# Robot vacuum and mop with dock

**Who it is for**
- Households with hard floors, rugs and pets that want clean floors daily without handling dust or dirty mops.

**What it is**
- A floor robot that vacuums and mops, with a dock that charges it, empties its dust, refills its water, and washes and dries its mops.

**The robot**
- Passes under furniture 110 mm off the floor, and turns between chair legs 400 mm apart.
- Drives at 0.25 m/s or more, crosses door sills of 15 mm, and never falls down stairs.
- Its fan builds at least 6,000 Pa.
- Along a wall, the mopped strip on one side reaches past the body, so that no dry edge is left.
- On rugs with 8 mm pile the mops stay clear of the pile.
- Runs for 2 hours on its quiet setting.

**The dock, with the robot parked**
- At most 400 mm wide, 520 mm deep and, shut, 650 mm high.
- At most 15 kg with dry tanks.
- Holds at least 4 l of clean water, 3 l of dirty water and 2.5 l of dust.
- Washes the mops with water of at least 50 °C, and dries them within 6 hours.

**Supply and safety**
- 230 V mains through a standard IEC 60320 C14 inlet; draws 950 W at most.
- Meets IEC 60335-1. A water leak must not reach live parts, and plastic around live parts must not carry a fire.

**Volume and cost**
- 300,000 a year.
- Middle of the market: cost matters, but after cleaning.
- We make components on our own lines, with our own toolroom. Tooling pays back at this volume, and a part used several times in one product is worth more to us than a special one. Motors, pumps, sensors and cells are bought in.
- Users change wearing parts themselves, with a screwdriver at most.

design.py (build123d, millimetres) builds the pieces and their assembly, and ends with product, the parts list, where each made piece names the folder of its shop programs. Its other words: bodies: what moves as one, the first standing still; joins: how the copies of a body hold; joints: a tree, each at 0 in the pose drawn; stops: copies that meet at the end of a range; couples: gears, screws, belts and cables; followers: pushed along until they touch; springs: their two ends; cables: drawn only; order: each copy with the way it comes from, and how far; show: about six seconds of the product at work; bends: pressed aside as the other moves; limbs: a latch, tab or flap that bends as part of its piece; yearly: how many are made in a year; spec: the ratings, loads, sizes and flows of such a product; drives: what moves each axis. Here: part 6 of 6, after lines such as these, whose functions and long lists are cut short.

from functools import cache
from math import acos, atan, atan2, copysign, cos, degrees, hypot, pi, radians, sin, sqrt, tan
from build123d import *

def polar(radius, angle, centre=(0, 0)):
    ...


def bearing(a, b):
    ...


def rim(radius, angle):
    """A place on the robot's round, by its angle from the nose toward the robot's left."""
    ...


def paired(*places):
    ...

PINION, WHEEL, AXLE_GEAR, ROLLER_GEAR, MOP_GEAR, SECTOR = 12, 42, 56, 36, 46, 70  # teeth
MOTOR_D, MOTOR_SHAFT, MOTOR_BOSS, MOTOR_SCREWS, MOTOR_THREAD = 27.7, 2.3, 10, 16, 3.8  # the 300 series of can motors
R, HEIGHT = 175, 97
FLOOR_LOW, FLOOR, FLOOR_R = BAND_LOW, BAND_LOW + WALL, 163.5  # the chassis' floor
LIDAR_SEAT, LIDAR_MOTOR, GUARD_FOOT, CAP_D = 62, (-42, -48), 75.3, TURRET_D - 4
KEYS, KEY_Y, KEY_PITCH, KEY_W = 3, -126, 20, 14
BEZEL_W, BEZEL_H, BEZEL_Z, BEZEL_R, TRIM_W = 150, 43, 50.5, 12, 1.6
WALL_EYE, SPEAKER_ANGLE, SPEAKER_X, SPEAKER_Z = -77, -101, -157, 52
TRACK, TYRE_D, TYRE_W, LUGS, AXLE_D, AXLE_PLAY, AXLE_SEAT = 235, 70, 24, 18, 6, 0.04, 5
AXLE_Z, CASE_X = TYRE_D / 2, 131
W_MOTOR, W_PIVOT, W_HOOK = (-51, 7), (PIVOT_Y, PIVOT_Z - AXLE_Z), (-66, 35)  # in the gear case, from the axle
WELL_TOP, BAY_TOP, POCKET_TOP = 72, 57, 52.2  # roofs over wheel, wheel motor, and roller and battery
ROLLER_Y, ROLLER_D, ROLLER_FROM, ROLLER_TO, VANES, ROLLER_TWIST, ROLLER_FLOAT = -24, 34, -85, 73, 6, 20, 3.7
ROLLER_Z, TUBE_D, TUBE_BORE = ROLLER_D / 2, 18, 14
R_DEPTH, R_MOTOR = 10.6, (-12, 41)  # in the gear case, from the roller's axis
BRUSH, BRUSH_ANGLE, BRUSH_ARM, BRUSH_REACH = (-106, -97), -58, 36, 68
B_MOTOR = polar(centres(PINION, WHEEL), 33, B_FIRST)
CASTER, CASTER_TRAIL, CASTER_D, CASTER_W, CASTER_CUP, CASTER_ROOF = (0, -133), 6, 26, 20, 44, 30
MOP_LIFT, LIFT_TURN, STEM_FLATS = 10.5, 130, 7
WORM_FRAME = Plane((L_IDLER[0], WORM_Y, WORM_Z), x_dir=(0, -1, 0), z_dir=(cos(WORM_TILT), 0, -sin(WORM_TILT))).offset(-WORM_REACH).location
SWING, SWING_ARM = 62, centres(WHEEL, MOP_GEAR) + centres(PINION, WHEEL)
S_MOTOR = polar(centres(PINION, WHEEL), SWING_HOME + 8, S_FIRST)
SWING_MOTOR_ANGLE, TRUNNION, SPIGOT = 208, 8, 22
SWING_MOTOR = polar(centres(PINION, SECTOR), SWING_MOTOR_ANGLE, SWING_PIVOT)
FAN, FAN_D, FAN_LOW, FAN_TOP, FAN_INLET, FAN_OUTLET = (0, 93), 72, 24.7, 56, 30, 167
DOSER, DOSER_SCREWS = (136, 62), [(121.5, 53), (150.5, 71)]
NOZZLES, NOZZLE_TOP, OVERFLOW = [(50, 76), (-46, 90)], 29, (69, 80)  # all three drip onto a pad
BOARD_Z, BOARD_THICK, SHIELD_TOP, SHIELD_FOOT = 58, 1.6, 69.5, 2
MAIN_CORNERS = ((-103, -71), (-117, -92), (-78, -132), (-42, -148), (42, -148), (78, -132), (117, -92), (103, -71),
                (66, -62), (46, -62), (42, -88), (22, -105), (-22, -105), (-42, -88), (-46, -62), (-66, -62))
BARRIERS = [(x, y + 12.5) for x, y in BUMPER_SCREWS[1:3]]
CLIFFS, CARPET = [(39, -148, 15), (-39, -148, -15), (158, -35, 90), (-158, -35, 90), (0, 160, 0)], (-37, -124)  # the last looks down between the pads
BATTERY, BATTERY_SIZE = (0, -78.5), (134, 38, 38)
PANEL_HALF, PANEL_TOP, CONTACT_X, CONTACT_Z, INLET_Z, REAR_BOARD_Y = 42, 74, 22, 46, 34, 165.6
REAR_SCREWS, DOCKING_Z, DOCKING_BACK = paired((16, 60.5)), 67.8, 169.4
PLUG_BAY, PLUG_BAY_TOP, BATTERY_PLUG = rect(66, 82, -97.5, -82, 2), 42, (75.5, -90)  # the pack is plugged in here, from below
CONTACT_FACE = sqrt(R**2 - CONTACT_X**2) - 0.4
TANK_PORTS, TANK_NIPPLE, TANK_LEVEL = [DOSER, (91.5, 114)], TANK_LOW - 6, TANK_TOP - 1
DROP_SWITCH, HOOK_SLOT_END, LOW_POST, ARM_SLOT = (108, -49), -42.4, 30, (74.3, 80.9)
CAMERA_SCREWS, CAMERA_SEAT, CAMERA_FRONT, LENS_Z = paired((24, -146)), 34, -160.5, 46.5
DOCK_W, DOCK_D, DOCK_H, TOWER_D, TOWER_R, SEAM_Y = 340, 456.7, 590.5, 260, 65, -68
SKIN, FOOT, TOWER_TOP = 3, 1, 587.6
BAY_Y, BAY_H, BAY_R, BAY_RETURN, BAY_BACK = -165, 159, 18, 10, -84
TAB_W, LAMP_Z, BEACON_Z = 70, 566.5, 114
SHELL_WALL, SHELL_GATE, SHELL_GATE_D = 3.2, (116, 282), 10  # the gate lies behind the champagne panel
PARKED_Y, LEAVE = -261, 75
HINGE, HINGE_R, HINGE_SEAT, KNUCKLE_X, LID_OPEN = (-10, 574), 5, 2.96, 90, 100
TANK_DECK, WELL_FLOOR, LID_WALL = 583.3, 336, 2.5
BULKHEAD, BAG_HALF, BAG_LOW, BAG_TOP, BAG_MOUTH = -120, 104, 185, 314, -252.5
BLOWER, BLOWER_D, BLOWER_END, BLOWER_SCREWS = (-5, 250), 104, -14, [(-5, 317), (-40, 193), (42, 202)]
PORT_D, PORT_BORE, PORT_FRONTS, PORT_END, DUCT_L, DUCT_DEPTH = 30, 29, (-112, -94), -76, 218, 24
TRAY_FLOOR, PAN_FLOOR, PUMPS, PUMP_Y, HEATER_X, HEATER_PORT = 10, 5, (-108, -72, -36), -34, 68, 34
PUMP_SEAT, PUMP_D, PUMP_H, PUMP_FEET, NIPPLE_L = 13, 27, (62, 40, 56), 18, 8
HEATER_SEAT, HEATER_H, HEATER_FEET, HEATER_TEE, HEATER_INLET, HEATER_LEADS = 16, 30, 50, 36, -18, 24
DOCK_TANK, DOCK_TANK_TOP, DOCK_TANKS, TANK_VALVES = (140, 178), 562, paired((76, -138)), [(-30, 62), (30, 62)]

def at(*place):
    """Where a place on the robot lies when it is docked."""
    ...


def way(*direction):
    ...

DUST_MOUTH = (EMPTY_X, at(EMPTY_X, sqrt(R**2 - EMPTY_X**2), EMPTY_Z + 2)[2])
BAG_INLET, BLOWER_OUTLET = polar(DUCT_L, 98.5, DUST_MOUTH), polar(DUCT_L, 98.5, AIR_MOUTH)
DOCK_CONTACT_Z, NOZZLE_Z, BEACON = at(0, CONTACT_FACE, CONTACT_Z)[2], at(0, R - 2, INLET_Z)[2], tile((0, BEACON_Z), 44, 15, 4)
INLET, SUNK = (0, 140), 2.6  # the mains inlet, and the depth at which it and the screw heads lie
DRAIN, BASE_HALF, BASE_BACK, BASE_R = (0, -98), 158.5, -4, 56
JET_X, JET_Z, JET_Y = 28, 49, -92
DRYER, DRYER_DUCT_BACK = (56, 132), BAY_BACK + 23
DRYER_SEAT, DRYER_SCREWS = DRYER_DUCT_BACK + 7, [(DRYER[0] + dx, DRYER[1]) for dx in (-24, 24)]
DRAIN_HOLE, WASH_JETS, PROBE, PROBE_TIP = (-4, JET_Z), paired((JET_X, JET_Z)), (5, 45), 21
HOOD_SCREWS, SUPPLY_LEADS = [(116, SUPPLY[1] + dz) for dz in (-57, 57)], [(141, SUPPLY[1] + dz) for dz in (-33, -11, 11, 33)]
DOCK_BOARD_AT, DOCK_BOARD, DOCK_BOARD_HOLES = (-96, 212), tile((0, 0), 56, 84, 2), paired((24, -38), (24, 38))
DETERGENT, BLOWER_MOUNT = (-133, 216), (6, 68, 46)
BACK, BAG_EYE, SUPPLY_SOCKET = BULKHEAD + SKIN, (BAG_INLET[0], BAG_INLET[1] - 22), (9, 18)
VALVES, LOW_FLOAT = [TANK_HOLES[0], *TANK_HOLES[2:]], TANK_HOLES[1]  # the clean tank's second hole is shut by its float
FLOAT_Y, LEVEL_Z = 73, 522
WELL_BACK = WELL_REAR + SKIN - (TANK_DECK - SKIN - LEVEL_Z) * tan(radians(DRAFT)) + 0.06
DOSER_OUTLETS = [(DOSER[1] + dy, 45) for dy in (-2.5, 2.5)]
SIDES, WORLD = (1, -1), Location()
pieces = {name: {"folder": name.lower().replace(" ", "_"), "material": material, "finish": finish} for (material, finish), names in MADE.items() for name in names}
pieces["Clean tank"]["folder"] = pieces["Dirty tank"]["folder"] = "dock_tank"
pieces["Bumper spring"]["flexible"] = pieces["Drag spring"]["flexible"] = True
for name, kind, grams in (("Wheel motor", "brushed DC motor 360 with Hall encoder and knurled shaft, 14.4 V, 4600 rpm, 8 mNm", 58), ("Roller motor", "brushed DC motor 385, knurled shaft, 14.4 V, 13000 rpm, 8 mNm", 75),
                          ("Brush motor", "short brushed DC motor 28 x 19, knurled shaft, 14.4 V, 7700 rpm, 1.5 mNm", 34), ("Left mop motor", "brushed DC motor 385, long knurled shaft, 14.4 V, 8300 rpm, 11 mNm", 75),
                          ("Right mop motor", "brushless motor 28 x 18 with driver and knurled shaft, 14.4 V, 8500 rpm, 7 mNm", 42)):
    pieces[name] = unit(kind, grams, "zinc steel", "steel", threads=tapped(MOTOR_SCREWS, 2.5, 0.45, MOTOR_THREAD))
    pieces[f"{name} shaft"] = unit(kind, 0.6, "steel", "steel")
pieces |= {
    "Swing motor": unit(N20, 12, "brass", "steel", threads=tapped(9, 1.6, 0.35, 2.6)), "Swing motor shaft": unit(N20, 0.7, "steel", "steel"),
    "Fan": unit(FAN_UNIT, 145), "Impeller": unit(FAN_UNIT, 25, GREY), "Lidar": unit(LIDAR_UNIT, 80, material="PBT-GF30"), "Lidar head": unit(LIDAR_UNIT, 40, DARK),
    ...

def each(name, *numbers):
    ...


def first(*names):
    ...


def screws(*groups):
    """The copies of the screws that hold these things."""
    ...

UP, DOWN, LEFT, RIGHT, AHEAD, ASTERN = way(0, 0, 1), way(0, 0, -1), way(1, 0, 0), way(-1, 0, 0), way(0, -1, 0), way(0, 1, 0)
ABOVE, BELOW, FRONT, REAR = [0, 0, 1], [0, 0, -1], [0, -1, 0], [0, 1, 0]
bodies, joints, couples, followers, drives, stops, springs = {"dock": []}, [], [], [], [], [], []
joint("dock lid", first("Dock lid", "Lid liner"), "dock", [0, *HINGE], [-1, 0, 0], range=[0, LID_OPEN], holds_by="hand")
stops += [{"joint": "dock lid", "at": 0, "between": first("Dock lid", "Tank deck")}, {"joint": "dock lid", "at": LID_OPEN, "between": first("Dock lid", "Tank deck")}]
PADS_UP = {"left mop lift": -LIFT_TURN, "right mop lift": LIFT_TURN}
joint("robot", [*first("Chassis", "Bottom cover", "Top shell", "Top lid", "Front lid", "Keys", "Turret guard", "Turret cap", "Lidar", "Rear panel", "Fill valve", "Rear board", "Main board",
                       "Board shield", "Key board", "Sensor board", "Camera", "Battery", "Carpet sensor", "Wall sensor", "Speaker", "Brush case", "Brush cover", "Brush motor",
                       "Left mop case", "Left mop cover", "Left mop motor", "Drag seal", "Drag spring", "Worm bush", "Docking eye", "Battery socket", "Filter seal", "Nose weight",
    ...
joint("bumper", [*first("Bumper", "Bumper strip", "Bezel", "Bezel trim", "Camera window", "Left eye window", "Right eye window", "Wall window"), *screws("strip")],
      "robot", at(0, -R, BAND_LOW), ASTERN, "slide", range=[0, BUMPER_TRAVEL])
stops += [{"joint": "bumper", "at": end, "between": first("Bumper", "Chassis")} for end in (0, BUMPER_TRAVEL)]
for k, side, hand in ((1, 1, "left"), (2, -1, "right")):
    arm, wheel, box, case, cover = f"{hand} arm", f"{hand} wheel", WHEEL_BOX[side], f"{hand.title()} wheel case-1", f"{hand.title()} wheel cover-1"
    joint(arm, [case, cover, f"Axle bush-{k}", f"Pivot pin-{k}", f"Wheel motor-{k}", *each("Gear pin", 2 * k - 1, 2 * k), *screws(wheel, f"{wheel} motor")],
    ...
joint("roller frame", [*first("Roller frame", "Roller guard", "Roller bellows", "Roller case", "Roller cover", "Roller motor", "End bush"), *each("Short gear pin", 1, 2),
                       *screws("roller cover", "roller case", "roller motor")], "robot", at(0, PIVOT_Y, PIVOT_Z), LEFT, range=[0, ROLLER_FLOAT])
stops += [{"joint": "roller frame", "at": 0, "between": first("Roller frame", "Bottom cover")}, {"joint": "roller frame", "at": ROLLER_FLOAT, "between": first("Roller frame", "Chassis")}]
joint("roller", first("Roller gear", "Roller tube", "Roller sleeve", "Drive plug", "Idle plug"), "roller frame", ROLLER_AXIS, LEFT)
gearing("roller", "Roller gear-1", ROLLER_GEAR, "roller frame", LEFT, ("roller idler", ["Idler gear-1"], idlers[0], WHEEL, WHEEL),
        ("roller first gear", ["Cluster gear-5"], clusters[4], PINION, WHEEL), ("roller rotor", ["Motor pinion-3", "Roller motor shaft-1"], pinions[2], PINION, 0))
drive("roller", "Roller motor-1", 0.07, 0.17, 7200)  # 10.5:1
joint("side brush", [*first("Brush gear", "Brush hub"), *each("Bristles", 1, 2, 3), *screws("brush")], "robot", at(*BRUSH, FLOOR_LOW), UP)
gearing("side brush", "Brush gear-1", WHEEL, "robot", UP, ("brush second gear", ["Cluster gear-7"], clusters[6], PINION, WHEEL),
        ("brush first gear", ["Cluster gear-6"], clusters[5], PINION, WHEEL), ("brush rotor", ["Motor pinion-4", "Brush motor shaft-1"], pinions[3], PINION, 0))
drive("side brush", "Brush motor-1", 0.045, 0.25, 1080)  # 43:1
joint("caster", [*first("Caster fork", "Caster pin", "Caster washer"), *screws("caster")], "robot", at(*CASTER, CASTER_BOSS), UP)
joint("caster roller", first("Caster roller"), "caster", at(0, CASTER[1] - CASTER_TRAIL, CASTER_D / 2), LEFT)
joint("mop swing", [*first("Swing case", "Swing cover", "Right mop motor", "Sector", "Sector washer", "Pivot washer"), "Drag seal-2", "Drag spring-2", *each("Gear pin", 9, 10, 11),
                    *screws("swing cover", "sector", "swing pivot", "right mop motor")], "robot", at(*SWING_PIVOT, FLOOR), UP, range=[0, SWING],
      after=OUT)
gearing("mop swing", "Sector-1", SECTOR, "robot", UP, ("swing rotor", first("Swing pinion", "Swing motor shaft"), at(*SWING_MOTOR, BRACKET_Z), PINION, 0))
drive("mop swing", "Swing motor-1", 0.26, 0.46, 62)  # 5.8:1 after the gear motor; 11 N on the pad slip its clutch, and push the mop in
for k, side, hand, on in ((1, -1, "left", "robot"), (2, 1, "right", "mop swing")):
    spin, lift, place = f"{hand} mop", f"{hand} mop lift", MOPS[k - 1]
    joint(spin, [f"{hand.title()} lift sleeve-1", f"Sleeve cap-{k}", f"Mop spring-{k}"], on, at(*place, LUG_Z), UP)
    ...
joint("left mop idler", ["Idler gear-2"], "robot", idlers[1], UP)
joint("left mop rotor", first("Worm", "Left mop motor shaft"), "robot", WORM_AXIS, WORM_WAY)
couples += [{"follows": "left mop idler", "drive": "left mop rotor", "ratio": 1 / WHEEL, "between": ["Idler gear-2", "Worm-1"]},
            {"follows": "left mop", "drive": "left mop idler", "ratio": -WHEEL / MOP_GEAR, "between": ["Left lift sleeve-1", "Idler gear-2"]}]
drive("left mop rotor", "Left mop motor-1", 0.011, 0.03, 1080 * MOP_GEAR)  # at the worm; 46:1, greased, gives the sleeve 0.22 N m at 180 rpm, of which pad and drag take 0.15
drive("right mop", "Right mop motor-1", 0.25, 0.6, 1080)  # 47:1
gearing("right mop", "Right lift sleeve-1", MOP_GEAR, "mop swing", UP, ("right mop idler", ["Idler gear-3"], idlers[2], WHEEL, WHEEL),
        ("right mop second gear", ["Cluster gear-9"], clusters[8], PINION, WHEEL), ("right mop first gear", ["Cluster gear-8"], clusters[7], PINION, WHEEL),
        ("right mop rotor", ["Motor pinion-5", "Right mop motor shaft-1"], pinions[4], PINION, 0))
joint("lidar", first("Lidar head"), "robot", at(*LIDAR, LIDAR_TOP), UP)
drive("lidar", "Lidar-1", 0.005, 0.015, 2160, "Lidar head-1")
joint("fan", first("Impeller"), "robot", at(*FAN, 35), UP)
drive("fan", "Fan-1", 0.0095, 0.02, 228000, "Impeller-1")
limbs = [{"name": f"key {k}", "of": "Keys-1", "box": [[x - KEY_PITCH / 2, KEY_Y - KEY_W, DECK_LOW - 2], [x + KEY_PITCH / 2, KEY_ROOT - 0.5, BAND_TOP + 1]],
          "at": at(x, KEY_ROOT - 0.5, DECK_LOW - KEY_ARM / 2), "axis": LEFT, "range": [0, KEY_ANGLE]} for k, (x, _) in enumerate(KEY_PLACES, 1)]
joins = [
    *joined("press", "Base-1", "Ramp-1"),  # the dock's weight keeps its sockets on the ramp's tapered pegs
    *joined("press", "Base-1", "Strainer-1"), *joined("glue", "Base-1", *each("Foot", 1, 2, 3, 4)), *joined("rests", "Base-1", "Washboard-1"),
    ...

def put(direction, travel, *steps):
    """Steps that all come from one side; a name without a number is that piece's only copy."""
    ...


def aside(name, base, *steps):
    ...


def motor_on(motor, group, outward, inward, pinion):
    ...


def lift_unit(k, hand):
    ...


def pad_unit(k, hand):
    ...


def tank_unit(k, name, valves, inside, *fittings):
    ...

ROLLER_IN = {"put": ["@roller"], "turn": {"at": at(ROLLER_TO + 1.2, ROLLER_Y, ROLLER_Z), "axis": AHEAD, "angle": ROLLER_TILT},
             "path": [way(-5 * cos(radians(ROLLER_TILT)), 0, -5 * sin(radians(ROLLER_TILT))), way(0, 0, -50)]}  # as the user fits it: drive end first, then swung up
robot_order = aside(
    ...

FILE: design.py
    aside("right mop unit", "Swing case", lift_unit(2, "right"), put(UP, 60, "Drag seal-2", "Drag spring-2", "@right lift", each("Gear pin", 9, 10, 11), "Idler gear-3", "Cluster gear-9", "Cluster gear-8"),
          aside("right mop head", "Swing cover", motor_on("Right mop motor-1", "right mop motor", DOWN, UP, "Motor pinion-5")), put(UP, 60, "@right mop head", screws("swing cover"))),
    aside("swing drive", "Swing bracket", put(DOWN, 50, first("Swing motor", "Swing motor shaft")), put(UP, 20, each("Swing motor screw", 1, 2), "Swing pinion")),
    aside("rear unit", "Rear panel", put(ASTERN, 20, each("Charging plate", 1, 2)), put(AHEAD, 30, "Fill valve", "Docking eye", "Rear board", screws("rear board"))),
    aside("water tank", "Water tank", put(UP, 20, "Water tank lid")), aside("exhaust", "Exhaust duct", put(DOWN, 40, "Silencer")),
    aside("dust way", "Dust duct", put(AHEAD, 20, "Dust gasket")), aside("fan hood", "Fan cover", put(AHEAD, 20, "Outlet gasket")),
    aside("bumper", "Bumper", put(ASTERN, 200, "Bezel"), put(AHEAD, 40, "Bezel trim", first("Camera window", "Left eye window", "Right eye window")), put(LEFT, 30, "Wall window")),
    aside("top", "Top shell", put(DOWN, 70, "Keys"), put(UP, 50, each("Magnet", 1, 2, 3, 4), first("Lidar", "Lidar head"), screws("lidar"), "Turret guard", screws("turret"), "Turret cap")),
    put(UP, 90, "@left mop unit", "@right mop unit", "@swing drive", screws("swing bracket"), "Sector", "Sector washer", screws("sector"),
        first("Fan", "Impeller"), "@exhaust", "@dust way"),
    put(DOWN, 30, "Pivot washer", screws("swing pivot", "left mop", "exhaust", "dust duct")),
    put(UP, 90, "Fan holder", "@fan hood", screws("fan"), "Dosing pump", screws("doser"),
        "@water tank", screws("water tank"), "@rear unit", each("Bumper spring", 1, 2), screws("leaves"), "Camera", screws("camera"), "@bumper", each("Bumper sensor", 1, 2),
        first("Main board", "Sensor board"), "Board shield", screws("main board", "sensor board"), "Key board", screws("key board"), "@top", screws("top shell")),
    aside("side brush", "Brush hub", put(DOWN, 20, each("Bristles", 1, 2, 3))), pad_unit(1, "left"), pad_unit(2, "right"),
    put(DOWN, 70, "Bumper strip", screws("strip"), "Battery", "Bottom cover", screws("bottom cover")), [ROLLER_IN],
    put(DOWN, 70, "Roller guard", "@side brush", screws("brush"), "@left pad", "@right pad"),
    aside("bin", "Bin", aside("bin lid", "Bin lid", put(DOWN, 30, "Bin seal")), aside("filter", "Filter", put(ASTERN, 20, "Filter seal")),
          put(UP, 70, "Inlet flap", "@filter", "@bin lid"), put(ASTERN, 30, "Dust flap")),
    aside("lid", "Top lid", put(DOWN, 20, each("Keeper", 5, 6, 7, 8))),
    put(UP, 90, "@bin", "Front lid", "@lid"))

order = [
    {"put": ["Ramp-1"]}, *aside("base", "Base", put(BELOW, 20, each("Foot", 1, 2, 3, 4)),
                                put(ABOVE, 80, first("Drain pump", "Detergent pump", "Clean water pump", "Heater tray", "Strainer"), screws("pumps"),
                                    "Water heater", screws("heater"), "Washboard")),
    *put(ABOVE, 60, "@base"),
    *aside("tower", "Tower shell", put(FRONT, 80, each("Panel magnet", 1, 2, 3, 4)), put(REAR, 260, "Lamp lens", "Status lamp"),
           aside("bay", "Bay liner", put(FRONT, 200, first("Dust boot", "Air boot"), each("Charging pin", 1, 2), each("Wash jet", 1, 2), "Tray probe"),
                 put(REAR, 60, first("Beacon window", "Refill nozzle", "Dryer duct"), "Beacon", "Dryer", screws("dryer"))),
           aside("machine", "Dock frame", put(REAR, 140, "Blower mount-1", "Blower", "Blower mount-2", "Blower housing", screws("blower"),
                                              first("Power board", "Dock board", "Bag sensor"), screws("dock boards"), "Supply hood", screws("supply hood"))),
           *(aside(f"duct {k}", f"Air duct-{k}", put(REAR, 20, f"Duct cover-{k}")) for k in (1, 2)),
           put(REAR, 260, "@machine"), put(FRONT, 100, screws("tower")), put(REAR, 260, "@bay", screws("liner"), "@duct 1", "@duct 2"),
           aside("deck", "Tank deck", put(REAR, 20, "Level sensor-1"), put(BELOW, 20, "Level sensor-2")), put(REAR, 260, "@deck")),
    *put(ABOVE, 120, "@tower"), *put(REAR, 100, screws("base")),
    *tank_unit(1, "Clean tank", [1], "Low float"), *tank_unit(2, "Dirty tank", [2, 3], each("Stand pipe", 1, 2), "Float"),
    *aside("dock lid", "Dock lid", put(BELOW, 30, "Lid liner")),
    *put(ABOVE, 280, "@clean tank", "@dirty tank", "@dock lid"),
    *put([1, 0, 0], 100, "Hinge pin-1"), *put([-1, 0, 0], 100, "Hinge pin-2"),
    *aside("back", "Back panel", put(REAR, 40, "Mains inlet"), put(FRONT, 50, "Inlet cover")), *put(REAR, 100, "@back", screws("back")),
    *aside("front", "Front panel", put(REAR, 70, "Bag lid", ["Bag seal-1", *each("Keeper", 1, 2, 3, 4)])), *put(FRONT, 180, first("Dust bag", "Detergent cartridge"), "@front"),
    *robot_order, {"put": ["@robot"], "path": [way(0, -2, 0), way(0, 0, 4), way(0, -400, 0)]},
]


# ---------------------------------------------------------------- sockets, leads and hoses
def on_side(side, along):
    """The mouth of a socket, so far along a side of the main board: x, y and the way that it faces."""
    a, b = MAIN_CORNERS[side], MAIN_CORNERS[side + 1]
    return (*polar(along, bearing(a, b), a), bearing(a, b) - 90)


MAIN_SOCKETS = {"right mops": on_side(0, 12.5), "right wheel": on_side(1, 16), "right sensors": on_side(1, 32), "side brush": on_side(1, 47), "speaker": on_side(2, 9),
                "carpet": on_side(2, 26), "camera": on_side(4, 11), "keys": on_side(4, 28), "battery": on_side(5, 9), "left sensors": on_side(5, 24),
                "left wheel": on_side(5, 39), "rear": on_side(6, 13), "docking": on_side(7, 13), "roller": on_side(7, 28), "lidar": (-76, -64.4, 103.7), "sensor board": (-89, -67.6, 103.7)}
KEY_SOCKET, SENSOR_SOCKET = (34, KEY_Y + 3.5, 0), (-79, -42, -90)
REAR_SOCKETS = {"fan": (-23, 70), "main": (-4, 70), "left mop": (12.5, 70), "doser": (21, 70), "tail cliff": (-8, 61.5)}  # they face forward
CONTACT_PADS = paired((27.5, 62.5))
DOCK_SOCKETS = {"supply": (-8, 36), "lamp": (12, 36), "pumps": (-8, -36), "dryer": (12, -36), "contacts": (-18, -27), "thermistor": (18, -27), "beacon": (-17, 27), "level": (17, 27)}
PINS = {"fan": (3.75, 1.25), "left mop": (-1, 1), "doser": (1, -1), "tail cliff": (-1, 1), "drain pump": (4, 2), "detergent pump": (4, 0), "clean pump": (4, -2), "dryer": (1.25, -1.25),
        "thermistor": (1, -1), "lamp": (1, -1), "beacon": (3, -1), "level": (5, 3), "low level": (-1, 3), "bag": (-3, 3), "probe": (-5, 3)}  # the pins of a lead's red and black wire, along x from an upright socket's middle
PLUG_H, PLUG_Z = 8, 2.6  # an upright plug's height, and a lying plug's middle

def out_of(socket_place, level, across=0):
    """An end (place, direction) in a lying socket."""
    x, y, angle = socket_place
    return (*polar(across, angle + 90, (x, y)), level + BOARD_THICK + PLUG_Z), (*polar(1, angle), 0)


def main(name, across=0):
    return out_of(MAIN_SOCKETS[name], BOARD_Z, across)


def rear(name):
    return (REAR_SOCKETS[name][0], REAR_BOARD_Y - PLUG_H, REAR_SOCKETS[name][1]), FRONT


def dock(name, across=0):
    u, v = DOCK_SOCKETS[name]
    return (DOCK_BOARD_AT[0] - u + across, BACK + 7 + BOARD_THICK + PLUG_H, DOCK_BOARD_AT[1] + v), REAR


def supply(k):
    return (SUPPLY_LEADS[k][0], BACK + 33, SUPPLY_LEADS[k][1]), REAR


def radial(centre, radius, angle, z):
    """An end on the side of an upright can."""
    return (*polar(radius, angle, centre), z), (*polar(1, angle), 0)


def upward(place, z):
    return (*place[:2], z), ABOVE


def nipple(k, side):
    return upward((PUMPS[k] + side * PUMP_D / 4, PUMP_Y), PUMP_SEAT + PUMP_H[k] + NIPPLE_L)


def valve(k):
    return (*VALVES[k], WELL_FLOOR - 11), BELOW


def wheel_motor(side):
    return (side * 96.6, W_MOTOR[0] - 11.6, AXLE_Z + W_MOTOR[1] - 3), (side * 0.7, -0.7, -0.15)


# Supply rails
#   230 V mains, 4.2 A at most: inlet, "mains", power board with fuse; its relays feed the blower (650 W, "blower") and the water heater (900 W, "heater", earthed) in turn.
#   20 V, 5 A: power board, "supply", dock board. MOSFETs switch the three pumps (0.3 A each), the dryer (2 A) and the contacts (2 A); a divider on the contacts senses the robot.
#   5 V and 3.3 V in the dock, 0.1 A: the dock board's regulators; controller, lamp, the heater's thermistor, and the beacon, which also hears the robot's orders.
#     Pumps and heater wait on "level" (dirty tank full), "low level" (clean tank empty or out) and "probe" (tray flooded), the blower on "bag".
#   14.4 V, 8 A at most: battery, "pack", its socket, "battery", main board with fuse and main switch. The middle key or the dock turns that on, and the controller holds it.
#     A BQ24610 charges with 2 A to 16.8 V from the plates, over the rear board's diode and the "rear" loom.
#     A DRV8870 bridge drives each of these, and limits its current: "left wheel" and "right wheel" (0.7 A, with their encoders), "roller" and "left mop" (2.2 A),
#     "side brush" (0.7 A) and "swing" (0.22 A, with its encoder). The controller reads the shunts of roller, left mop and side brush.
#     A MOSFET drives the "doser". The "fan" (3 A) and the "right mop" have drivers of their own and take supply, speed and tacho lines.
#   5 V, 2 A: the main board's buck converter; "lidar", "camera", "carpet" sensor, and the amplifier of the "speaker".
#   3.3 V, 0.6 A: its linear regulator; controller, radio, "keys", "sensor board", the "docking" eye, and the cliff, bumper, wall and drop sensors, each on an input of the controller.
#     The "tail cliff" gets there over the rear board and the "rear" loom.
#   There are no brakes and no stop button: keys, drop switches, cliff sensors and overcurrent stop the drives.
# Hoses are silicone tube, pushed onto nipples and held by spring clips that aren't drawn, and a lead of many cores is drawn as one or two
WIRE, RED, HOSE, PAIR = "black rubber", "red rubber", "white rubber", "pair"
CLIFF_TOP, BARRIER_TOP, HEATER_TOP = FLOOR + 6, FLOOR + 8.5, HEATER_SEAT + HEATER_H + NIPPLE_L
ROBOT_LEADS = {  # diameter, finish, the body that carries its first end, and both ends
    "pack": (3.2, PAIR, "robot", ((BATTERY_SIZE[0] / 2, BATTERY_PLUG[1], 25), (1, 0, 0)), ((*BATTERY_PLUG, PLUG_BAY_TOP - 1.5), BELOW)),
    "battery": (3.2, PAIR, "robot", upward(BATTERY_PLUG, PLUG_BAY_TOP + 8), main("battery")),
    "docking": (2, PAIR, "robot", ((0, DOCKING_BACK + 0.9, DOCKING_Z - 3.5), BELOW), main("docking")),
    "rear": (3.6, RED, "robot", rear("main"), main("rear")),
    "left wheel": (2.8, PAIR, "left arm", wheel_motor(1), main("left wheel")),
    "right wheel": (2.8, PAIR, "right arm", wheel_motor(-1), main("right wheel")),
    "right mop": (2.4, PAIR, "mop swing", radial(S_MOTOR, MOTOR_D / 2, 150, 68), main("right mops", -4)),
    "swing": (2.2, PAIR, "robot", radial(SWING_MOTOR, 5, SWING_MOTOR_ANGLE, 28.7), main("right mops", 4)),
    "roller": (1.8, PAIR, "roller frame", ((46, ROLLER_Y + R_MOTOR[0] - 9.8, ROLLER_Z + R_MOTOR[1] + 9.8), (0.6, -0.57, 0.57)), main("roller")),
    "side brush": (1.8, PAIR, "robot", radial((BRUSH[0] + B_MOTOR[0], BRUSH[1] - B_MOTOR[1]), MOTOR_D / 2, 215, 50), main("side brush")),
    "lidar": (2, PAIR, "robot", radial(LIDAR_MOTOR, 12.2, 150, 57.3), main("lidar")),
    "sensor board": (1.8, WIRE, "robot", out_of(SENSOR_SOCKET, BOARD_Z), main("sensor board")),
    "camera": (2, PAIR, "robot", ((21, CAMERA_FRONT + 5, 41), (1, 0, 0)), main("camera")),
    "keys": (1.8, WIRE, "robot", out_of(KEY_SOCKET, SHIELD_TOP), main("keys")),
    "carpet": (1.6, PAIR, "robot", upward(CARPET, FLOOR + 4), main("carpet")),
    "speaker": (1.6, PAIR, "robot", ((SPEAKER_X - 1, rim(R, SPEAKER_ANGLE)[1] - 7, SPEAKER_Z), FRONT), main("speaker")),
    "wall": (1.6, PAIR, "robot", ((-156.5, rim(R, WALL_EYE)[1] - 8, BEZEL_Z), FRONT), main("right sensors", -3)),
    **{f"{hand} {name}": (1.6, PAIR, "robot", end, main(f"{hand} sensors", side * across)) for k, side, hand in ((0, 1, "left"), (1, -1, "right")) for name, end, across in (
        ("front cliff", upward(CLIFFS[k], CLIFF_TOP), -6), ("bumper", upward(BARRIERS[1 - k], BARRIER_TOP), -2.5), ("side cliff", upward(CLIFFS[2 + k], CLIFF_TOP), 0),
        ("drop", ((side * DROP_SWITCH[0], DROP_SWITCH[1] - 7.5, BAY_TOP + 10), FRONT), 6))},
    "fan": (2.2, PAIR, "robot", radial(FAN, FAN_D / 2, 100, 52.5), rear("fan")),
    "left mop": (1.8, PAIR, "robot", (tuple((WORM_FRAME * Pos(10.5, 0, -40.8)).position), (-1, 0, 0)), rear("left mop")),
    "doser": (1.8, PAIR, "robot", radial(DOSER, 10, 90, 36), rear("doser")),
    "tail cliff": (1.6, PAIR, "robot", upward((-7, CLIFFS[4][1]), CLIFF_TOP), rear("tail cliff")),
    **{f"{hand} plate": (1, RED, "robot", ((side * CONTACT_X, CONTACT_FACE - 8, CONTACT_Z + 8.5), FRONT), ((x, REAR_BOARD_Y, z), FRONT))
       for hand, side, (x, z) in zip(("plus", "minus"), SIDES, CONTACT_PADS)},
    "refill hose": (4.2, HOSE, "robot", ((10, R - 8.7, INLET_Z), (1, 0, 0)), ((*TANK_PORTS[1], TANK_NIPPLE), BELOW)),
    "overflow hose": (5.5, HOSE, "robot", ((*OVERFLOW, TANK_NIPPLE), BELOW), upward(OVERFLOW, NOZZLE_TOP)),
    **{f"{hand} pad hose": (4, HOSE, "robot", ((DOSER[0] - 13, *outlet), (-1, 0, 0)), upward(nozzle, NOZZLE_TOP)) for hand, outlet, nozzle in zip(("left", "right"), DOSER_OUTLETS[::-1], NOZZLES)},
}
DOCK_LEADS = {
    "drain hose": (5, HOSE, "dock", upward(DRAIN, TRAY_FLOOR + 16), valve(1)),
    "vacuum hose": (5, HOSE, "dock", valve(2), nipple(0, 1)),
    "clean hose": (5, HOSE, "dock", valve(0), nipple(2, 1)),
    "heater hose": (5, HOSE, "dock", nipple(2, -1), upward((HEATER_X + HEATER_INLET, PUMP_Y), HEATER_TOP)),
    "left wash hose": (5, HOSE, "dock", ((HEATER_X - HEATER_PORT, PUMP_Y - 11, HEATER_SEAT + HEATER_TEE), FRONT), ((JET_X, BAY_BACK + SKIN + 8, JET_Z), REAR)),
    "right wash hose": (5, HOSE, "dock", ((HEATER_X - HEATER_PORT - 11, PUMP_Y, HEATER_SEAT + HEATER_TEE), (-1, 0, 0)), ((-JET_X, BAY_BACK + SKIN + 8, JET_Z), REAR)),
    "nozzle hose": (4, HOSE, "dock", radial((PUMPS[2], PUMP_Y), PUMP_D / 2, 0, 62), ((0, BAY_BACK + 10.1, NOZZLE_Z), REAR)),
    "detergent hose": (4, HOSE, "dock", ((DETERGENT[0], BACK + 11, DETERGENT[1]), REAR), nipple(1, -1)),
    "dosing hose": (4, HOSE, "dock", nipple(1, 1), upward((PUMPS[2], PUMP_Y + 9), PUMP_SEAT + PUMP_H[2])),
    "mains": (5, WIRE, "dock", ((INLET[0] + 3, -22 - SUNK, INLET[1] + 7), (1, 0, 0)), supply(0)),
    "heater": (5, WIRE, "dock", upward((HEATER_X + HEATER_LEADS + 6, PUMP_Y), HEATER_TOP), supply(1)),
    "blower": (4, WIRE, "dock", ((BLOWER[0] + BLOWER_D / 2 - 4, BACK + 6.4, BLOWER[1]), (1, 0, 0)), supply(2)),
    "supply": (3.6, RED, "dock", supply(3), dock("supply")),
    **{name: (2, PAIR, "dock", radial((x, PUMP_Y), PUMP_D / 2, -130, 26), dock("pumps")) for name, x in zip(("drain pump", "detergent pump", "clean pump"), PUMPS)},
    "dryer": (2.6, PAIR, "dock", ((DRYER[0], DRYER_SEAT + 14, DRYER[1] + 23), ABOVE), dock("dryer")),
    "thermistor": (1.6, PAIR, "dock", upward((HEATER_X + HEATER_LEADS - 10, PUMP_Y - 5), HEATER_TOP), dock("thermistor")),
    **{f"{pole} pin": (1.8, finish, "dock", ((side * CONTACT_X, BAY_BACK + 9.1, DOCK_CONTACT_Z), REAR), dock("contacts", side)) for pole, side, finish in (("plus", 1, RED), ("minus", -1, WIRE))},
    "beacon": (2, PAIR, "dock", ((0, BAY_BACK + 10.5, BEACON_Z), REAR), dock("beacon")),
    "level": (1.8, PAIR, "dock", ((DOCK_TANKS[1][0], WELL_BACK + 2.5, LEVEL_Z - 6), BELOW), dock("level")),
    "low level": (1.8, PAIR, "dock", ((LOW_FLOAT[0], LOW_FLOAT[1] + 6, WELL_FLOOR - SKIN - 2.5), REAR), dock("level")),
    "bag": (1.6, PAIR, "dock", ((BAG_EYE[0], BACK + 6, BAG_EYE[1]), REAR), dock("level")),
    "probe": (1.6, PAIR, "dock", ((PROBE[0], BAY_BACK + SKIN + 2, PROBE[1]), REAR), dock("level")),
    "lamp": (1.6, PAIR, "dock", ((0, -TOWER_D + SHELL_WALL + 3.5, LAMP_Z - 4), BELOW), dock("lamp")),
}
WAYS = {  # the places that each lead passes; the lidar's makes a loop, so that it is plugged with the top shell held beside the robot
    "battery": [(117.5, -117.5, 49.5)],
    "rear": [(100, 128, 67), (152.5, 71, 66), (152.5, 52, 66), (142.5, 32.5, 66), (131, -52.5, 64)],
    "left wheel": [(128, -104.5, 41.5)],
    "right wheel": [(-103.5, -76.5, 37), (-131, -105.5, 44.5)],
    "right mop": [(-114.5, 68, 67.5), (-135.5, 35, 67.5), (-139, -5.5, 67), (-132, -45, 64.5)],
    "swing": [(-133.5, 53.5, 43), (-138, 28.5, 60.5), (-137, -11.5, 63), (-131, -53, 62)],
    "roller": [(54, -53.5, 75.5), (66, -54.5, 70.5), (74.5, -57, 64.5)],
    "side brush": [(-85.5, -136.5, 53), (-88.5, -132.5, 59)],
    "lidar": [(-60, -35.5, 62), (-65, -19, 70), (-81, -9, 71), (-95, -25, 71), (-88, -47, 68), (-77.5, -57, 63)],
    "sensor board": [(-79.5, -45.5, 62), (-89, -63, 62)],
    "camera": [(48.5, -159, 54)],
    "keys": [(61, -151.5, 70)],
    "carpet": [(-53.5, -158.5, 48.5)],
    "speaker": [(-156.5, -19.5, 60.5), (-152.5, -62.5, 63), (-124.5, -100.5, 63), (-93.5, -136.5, 62.5)],
    "wall": [(-145.5, -80.5, 66)],
    "left front cliff": [(71, -142.5, 41.5)],
    "left bumper": [(104.5, -118.5, 59)],
    "left side cliff": [(152.5, -67, 60), (132, -96.5, 63.5)],
    "left drop": [(115, -107, 64)],
    "right front cliff": [(-84, -146, 46.5)],
    "right bumper": [(-130.5, -89, 42), (-105, -118.5, 59.5)],
    "right side cliff": [(-159, -50, 41.5), (-158, -59.5, 51.5), (-150.5, -71.5, 64.5), (-110.5, -116, 65.5)],
    "right drop": [(-114, -108.5, 63.5)],
    "fan": [(-23.5, 142.5, 59)],
    "left mop": [(-5, 141.5, 59.5)],
    "doser": [(127, 94.5, 49.5), (81, 122.5, 54), (49, 134.5, 62)],
    "tail cliff": [(-9, 150, 53)],
    "plus plate": [(23.5, 161, 56.5), (26, 161, 60)],
    "minus plate": [(-23, 160.5, 56.5), (-26, 160.5, 60.5)],
    "refill hose": [(49, 157, 67), (66.5, 143.5, 71.5), (76, 137, 63), (80.5, 133.5, 41.5), (85, 126, 36.5), (89.5, 117.5, 40)],
    "left pad hose": [(101, 64.5, 51.5), (60, 65.5, 50)],
    "right pad hose": [(101, 57.5, 50.5), (61, 58.5, 55.5), (29, 120, 67.5), (-7.5, 133.5, 65.5)],
    "drain hose": [(-3, -92.5, 42), (-5, -75.5, 53), (-9.5, -57, 68.5), (-69.5, -67.5, 233.5), (-71, -79, 285.5)],
    "vacuum hose": [(-76.5, -42.5, 256.5)],
    "clean hose": [(50.5, -72.5, 297), (58.5, -65, 260), (53.5, -58.5, 224), (35, -51, 182.5), (7.5, -41.5, 127.5)],
    "heater hose": [(29, -25, 106)],
    "right wash hose": [(-14.5, -45, 50)],
    "nozzle hose": [(-3, -45, 65.5)],
    "detergent hose": [(-83.5, -35.5, 95.5)],
    "dosing hose": [(-54.5, -27, 139)],
    "mains": [(15.5, -26.5, 147), (76.5, -23, 153)],
    "heater": [(136, -45.5, 220)],
    "blower": [(83.5, -108, 251), (119, -67, 258)],
    "supply": [(-28, -60, 307.5)],
    "drain pump": [(-101.5, -76, 155)],
    "detergent pump": [(-86, -67.5, 53.5), (-104.5, -80, 157.5)],
    "clean pump": [(-49.5, -56, 103), (-65.5, -78, 163.5)],
    "dryer": [(-63, -75.5, 176.5)],
    "thermistor": [(-53.5, -60, 148.5), (-66.5, -78, 166.5)],
    "plus pin": [(-47.5, -58.5, 153.5), (-58, -71, 165.5)],
    "minus pin": [(-49, -59, 137.5), (-62.5, -76, 165)],
    "beacon": [(-73, -81.5, 229.5)],
    "level": [(-77.5, -32, 416), (-78, -35.5, 320.5), (-78.5, -74, 274.5)],
    "lamp": [(-28.5, -251.5, 484), (-69, -249, 413), (-121.5, -245.5, 346), (-136, -239, 333.5), (-161, -203, 330), (-163.5, -149.5, 313.5), (-164.5, -121.5, 301),
        (-145, -98, 279)],
    "docking": [(2, 169.5, 56), (10, 163, 53), (17, 159, 62), (36, 144, 71), (66, 130, 73), (102.5, 128.5, 72), (153, 71, 72),
        (154, 50, 72), (140, 36, 72), (137, -6, 72), (131, -56, 71), (116, -67, 71), (102, -61, 70), (94, -57, 65)],
    "left wash hose": [(29, -65, 49.5)],
    "low level": [(-16, -67, 316.5), (-93.5, -81, 253.5), (-108, -87.5, 242.5)],
    "probe": [(-46, -57, 164.5), (-69.5, -77, 194.5)],
    "bag": [(76, -97, 255), (62, -100, 205), (10, -98, 181), (-55, -90, 188), (-100, -85, 228)],
}


def laid(name, d, finish, body, start, end):
    """A lead from its first end, along its way, to its other end; a pair is a red and a black wire, side by side."""
    places = [Vector(place) for place in (start[0], *WAYS.get(name, ()), end[0])]
    turns = [(b - a).normalized() + (c - b).normalized() for a, b, c in zip(places, places[1:], places[2:])]
    headings = [heading.normalized() for heading in (Vector(start[1]), *turns, -Vector(end[1]))]
    sideways = [headings[0].cross(Vector(0.3, 0.5, 0.8)).normalized()]
    for heading in headings[1:]:
        sideways.append((sideways[-1] - heading * heading.dot(sideways[-1])).normalized())

    def wire(size, colour, shift, pin=None):
        points = [(place + side * shift, heading) for place, side, heading in zip(places, sideways, headings)]
        if pin is not None:
            points[-1] = (places[-1] + Vector(pin, 0, 0), headings[-1])
        through = [["dock", list(p), list(h)] if body == "dock" else ["robot" if k else body, at(*p), way(*h)] for k, (p, h) in enumerate(points)]
        return {"d": size, "finish": colour, "through": through}

    plus, minus = PINS.get(name, (None, None))
    return [wire(d / 2, RED, d / 4, plus), wire(d / 2, WIRE, -d / 4, minus)] if finish == PAIR else [wire(d, finish, 0)]


cables = [cable for name, lead in (ROBOT_LEADS | DOCK_LEADS).items() for cable in laid(name, *lead)]


def mops(angle):
    return {"left mop rotor": angle * MOP_GEAR, "right mop": angle}


ROLL_OUT = degrees(LEAVE / (TYRE_D / 2))
product = {
    "name": "Robot vacuum and mop with dock", "yearly": 300000, "pieces": pieces, "bodies": bodies, "joins": joins, "joints": joints, "couples": couples,
    "followers": followers, "limbs": limbs, "stops": stops, "springs": springs, "drives": drives, "cables": cables, "order": order,
    "bends": [[leaf, "Bumper-1"] for leaf in each("Bumper spring", 1, 2)] + [[f"Drag spring-{k}", f"Mop spindle-{k}"] for k in (1, 2)],
    "show": [
        {"move": mops(720) | {"lidar": 360}, "seconds": 1, "steady": True},
        {"move": mops(720 - LIFT_TURN) | PADS_UP | {"lidar": 720}, "seconds": 0.8},
        {"move": {"robot": LEAVE, "left wheel": ROLL_OUT, "right wheel": ROLL_OUT, "caster roller": degrees(LEAVE / (CASTER_D / 2)), "lidar": 1440, "side brush": 360, "roller": 1080, "fan": 1440}, "seconds": 1.5},
        {"move": mops(0) | {"mop swing": SWING, "lidar": 2160, "side brush": 1080, "roller": 2880, "fan": 3600}, "seconds": 1.4},
        {"move": {"mop swing": 0, "dock lid": LID_OPEN, "lidar": 2880, "side brush": 1800, "roller": 4320, "fan": 5040}, "seconds": 1.4}],
    "spec": {"size": [2 * R, DOCK_D, DOCK_H], "grams": 13900, "volts": 230, "watts": 950, "hot": {"Water heater-1": 85, "Dryer-1": 60},
             "flows": [{"of": "air", "in": [DUST_MOUTH[0], PORT_END - 20, DUST_MOUTH[1]], "out": [BAG_INLET[0], BULKHEAD - 8, BAG_INLET[1]], "bore": 18}]},
}
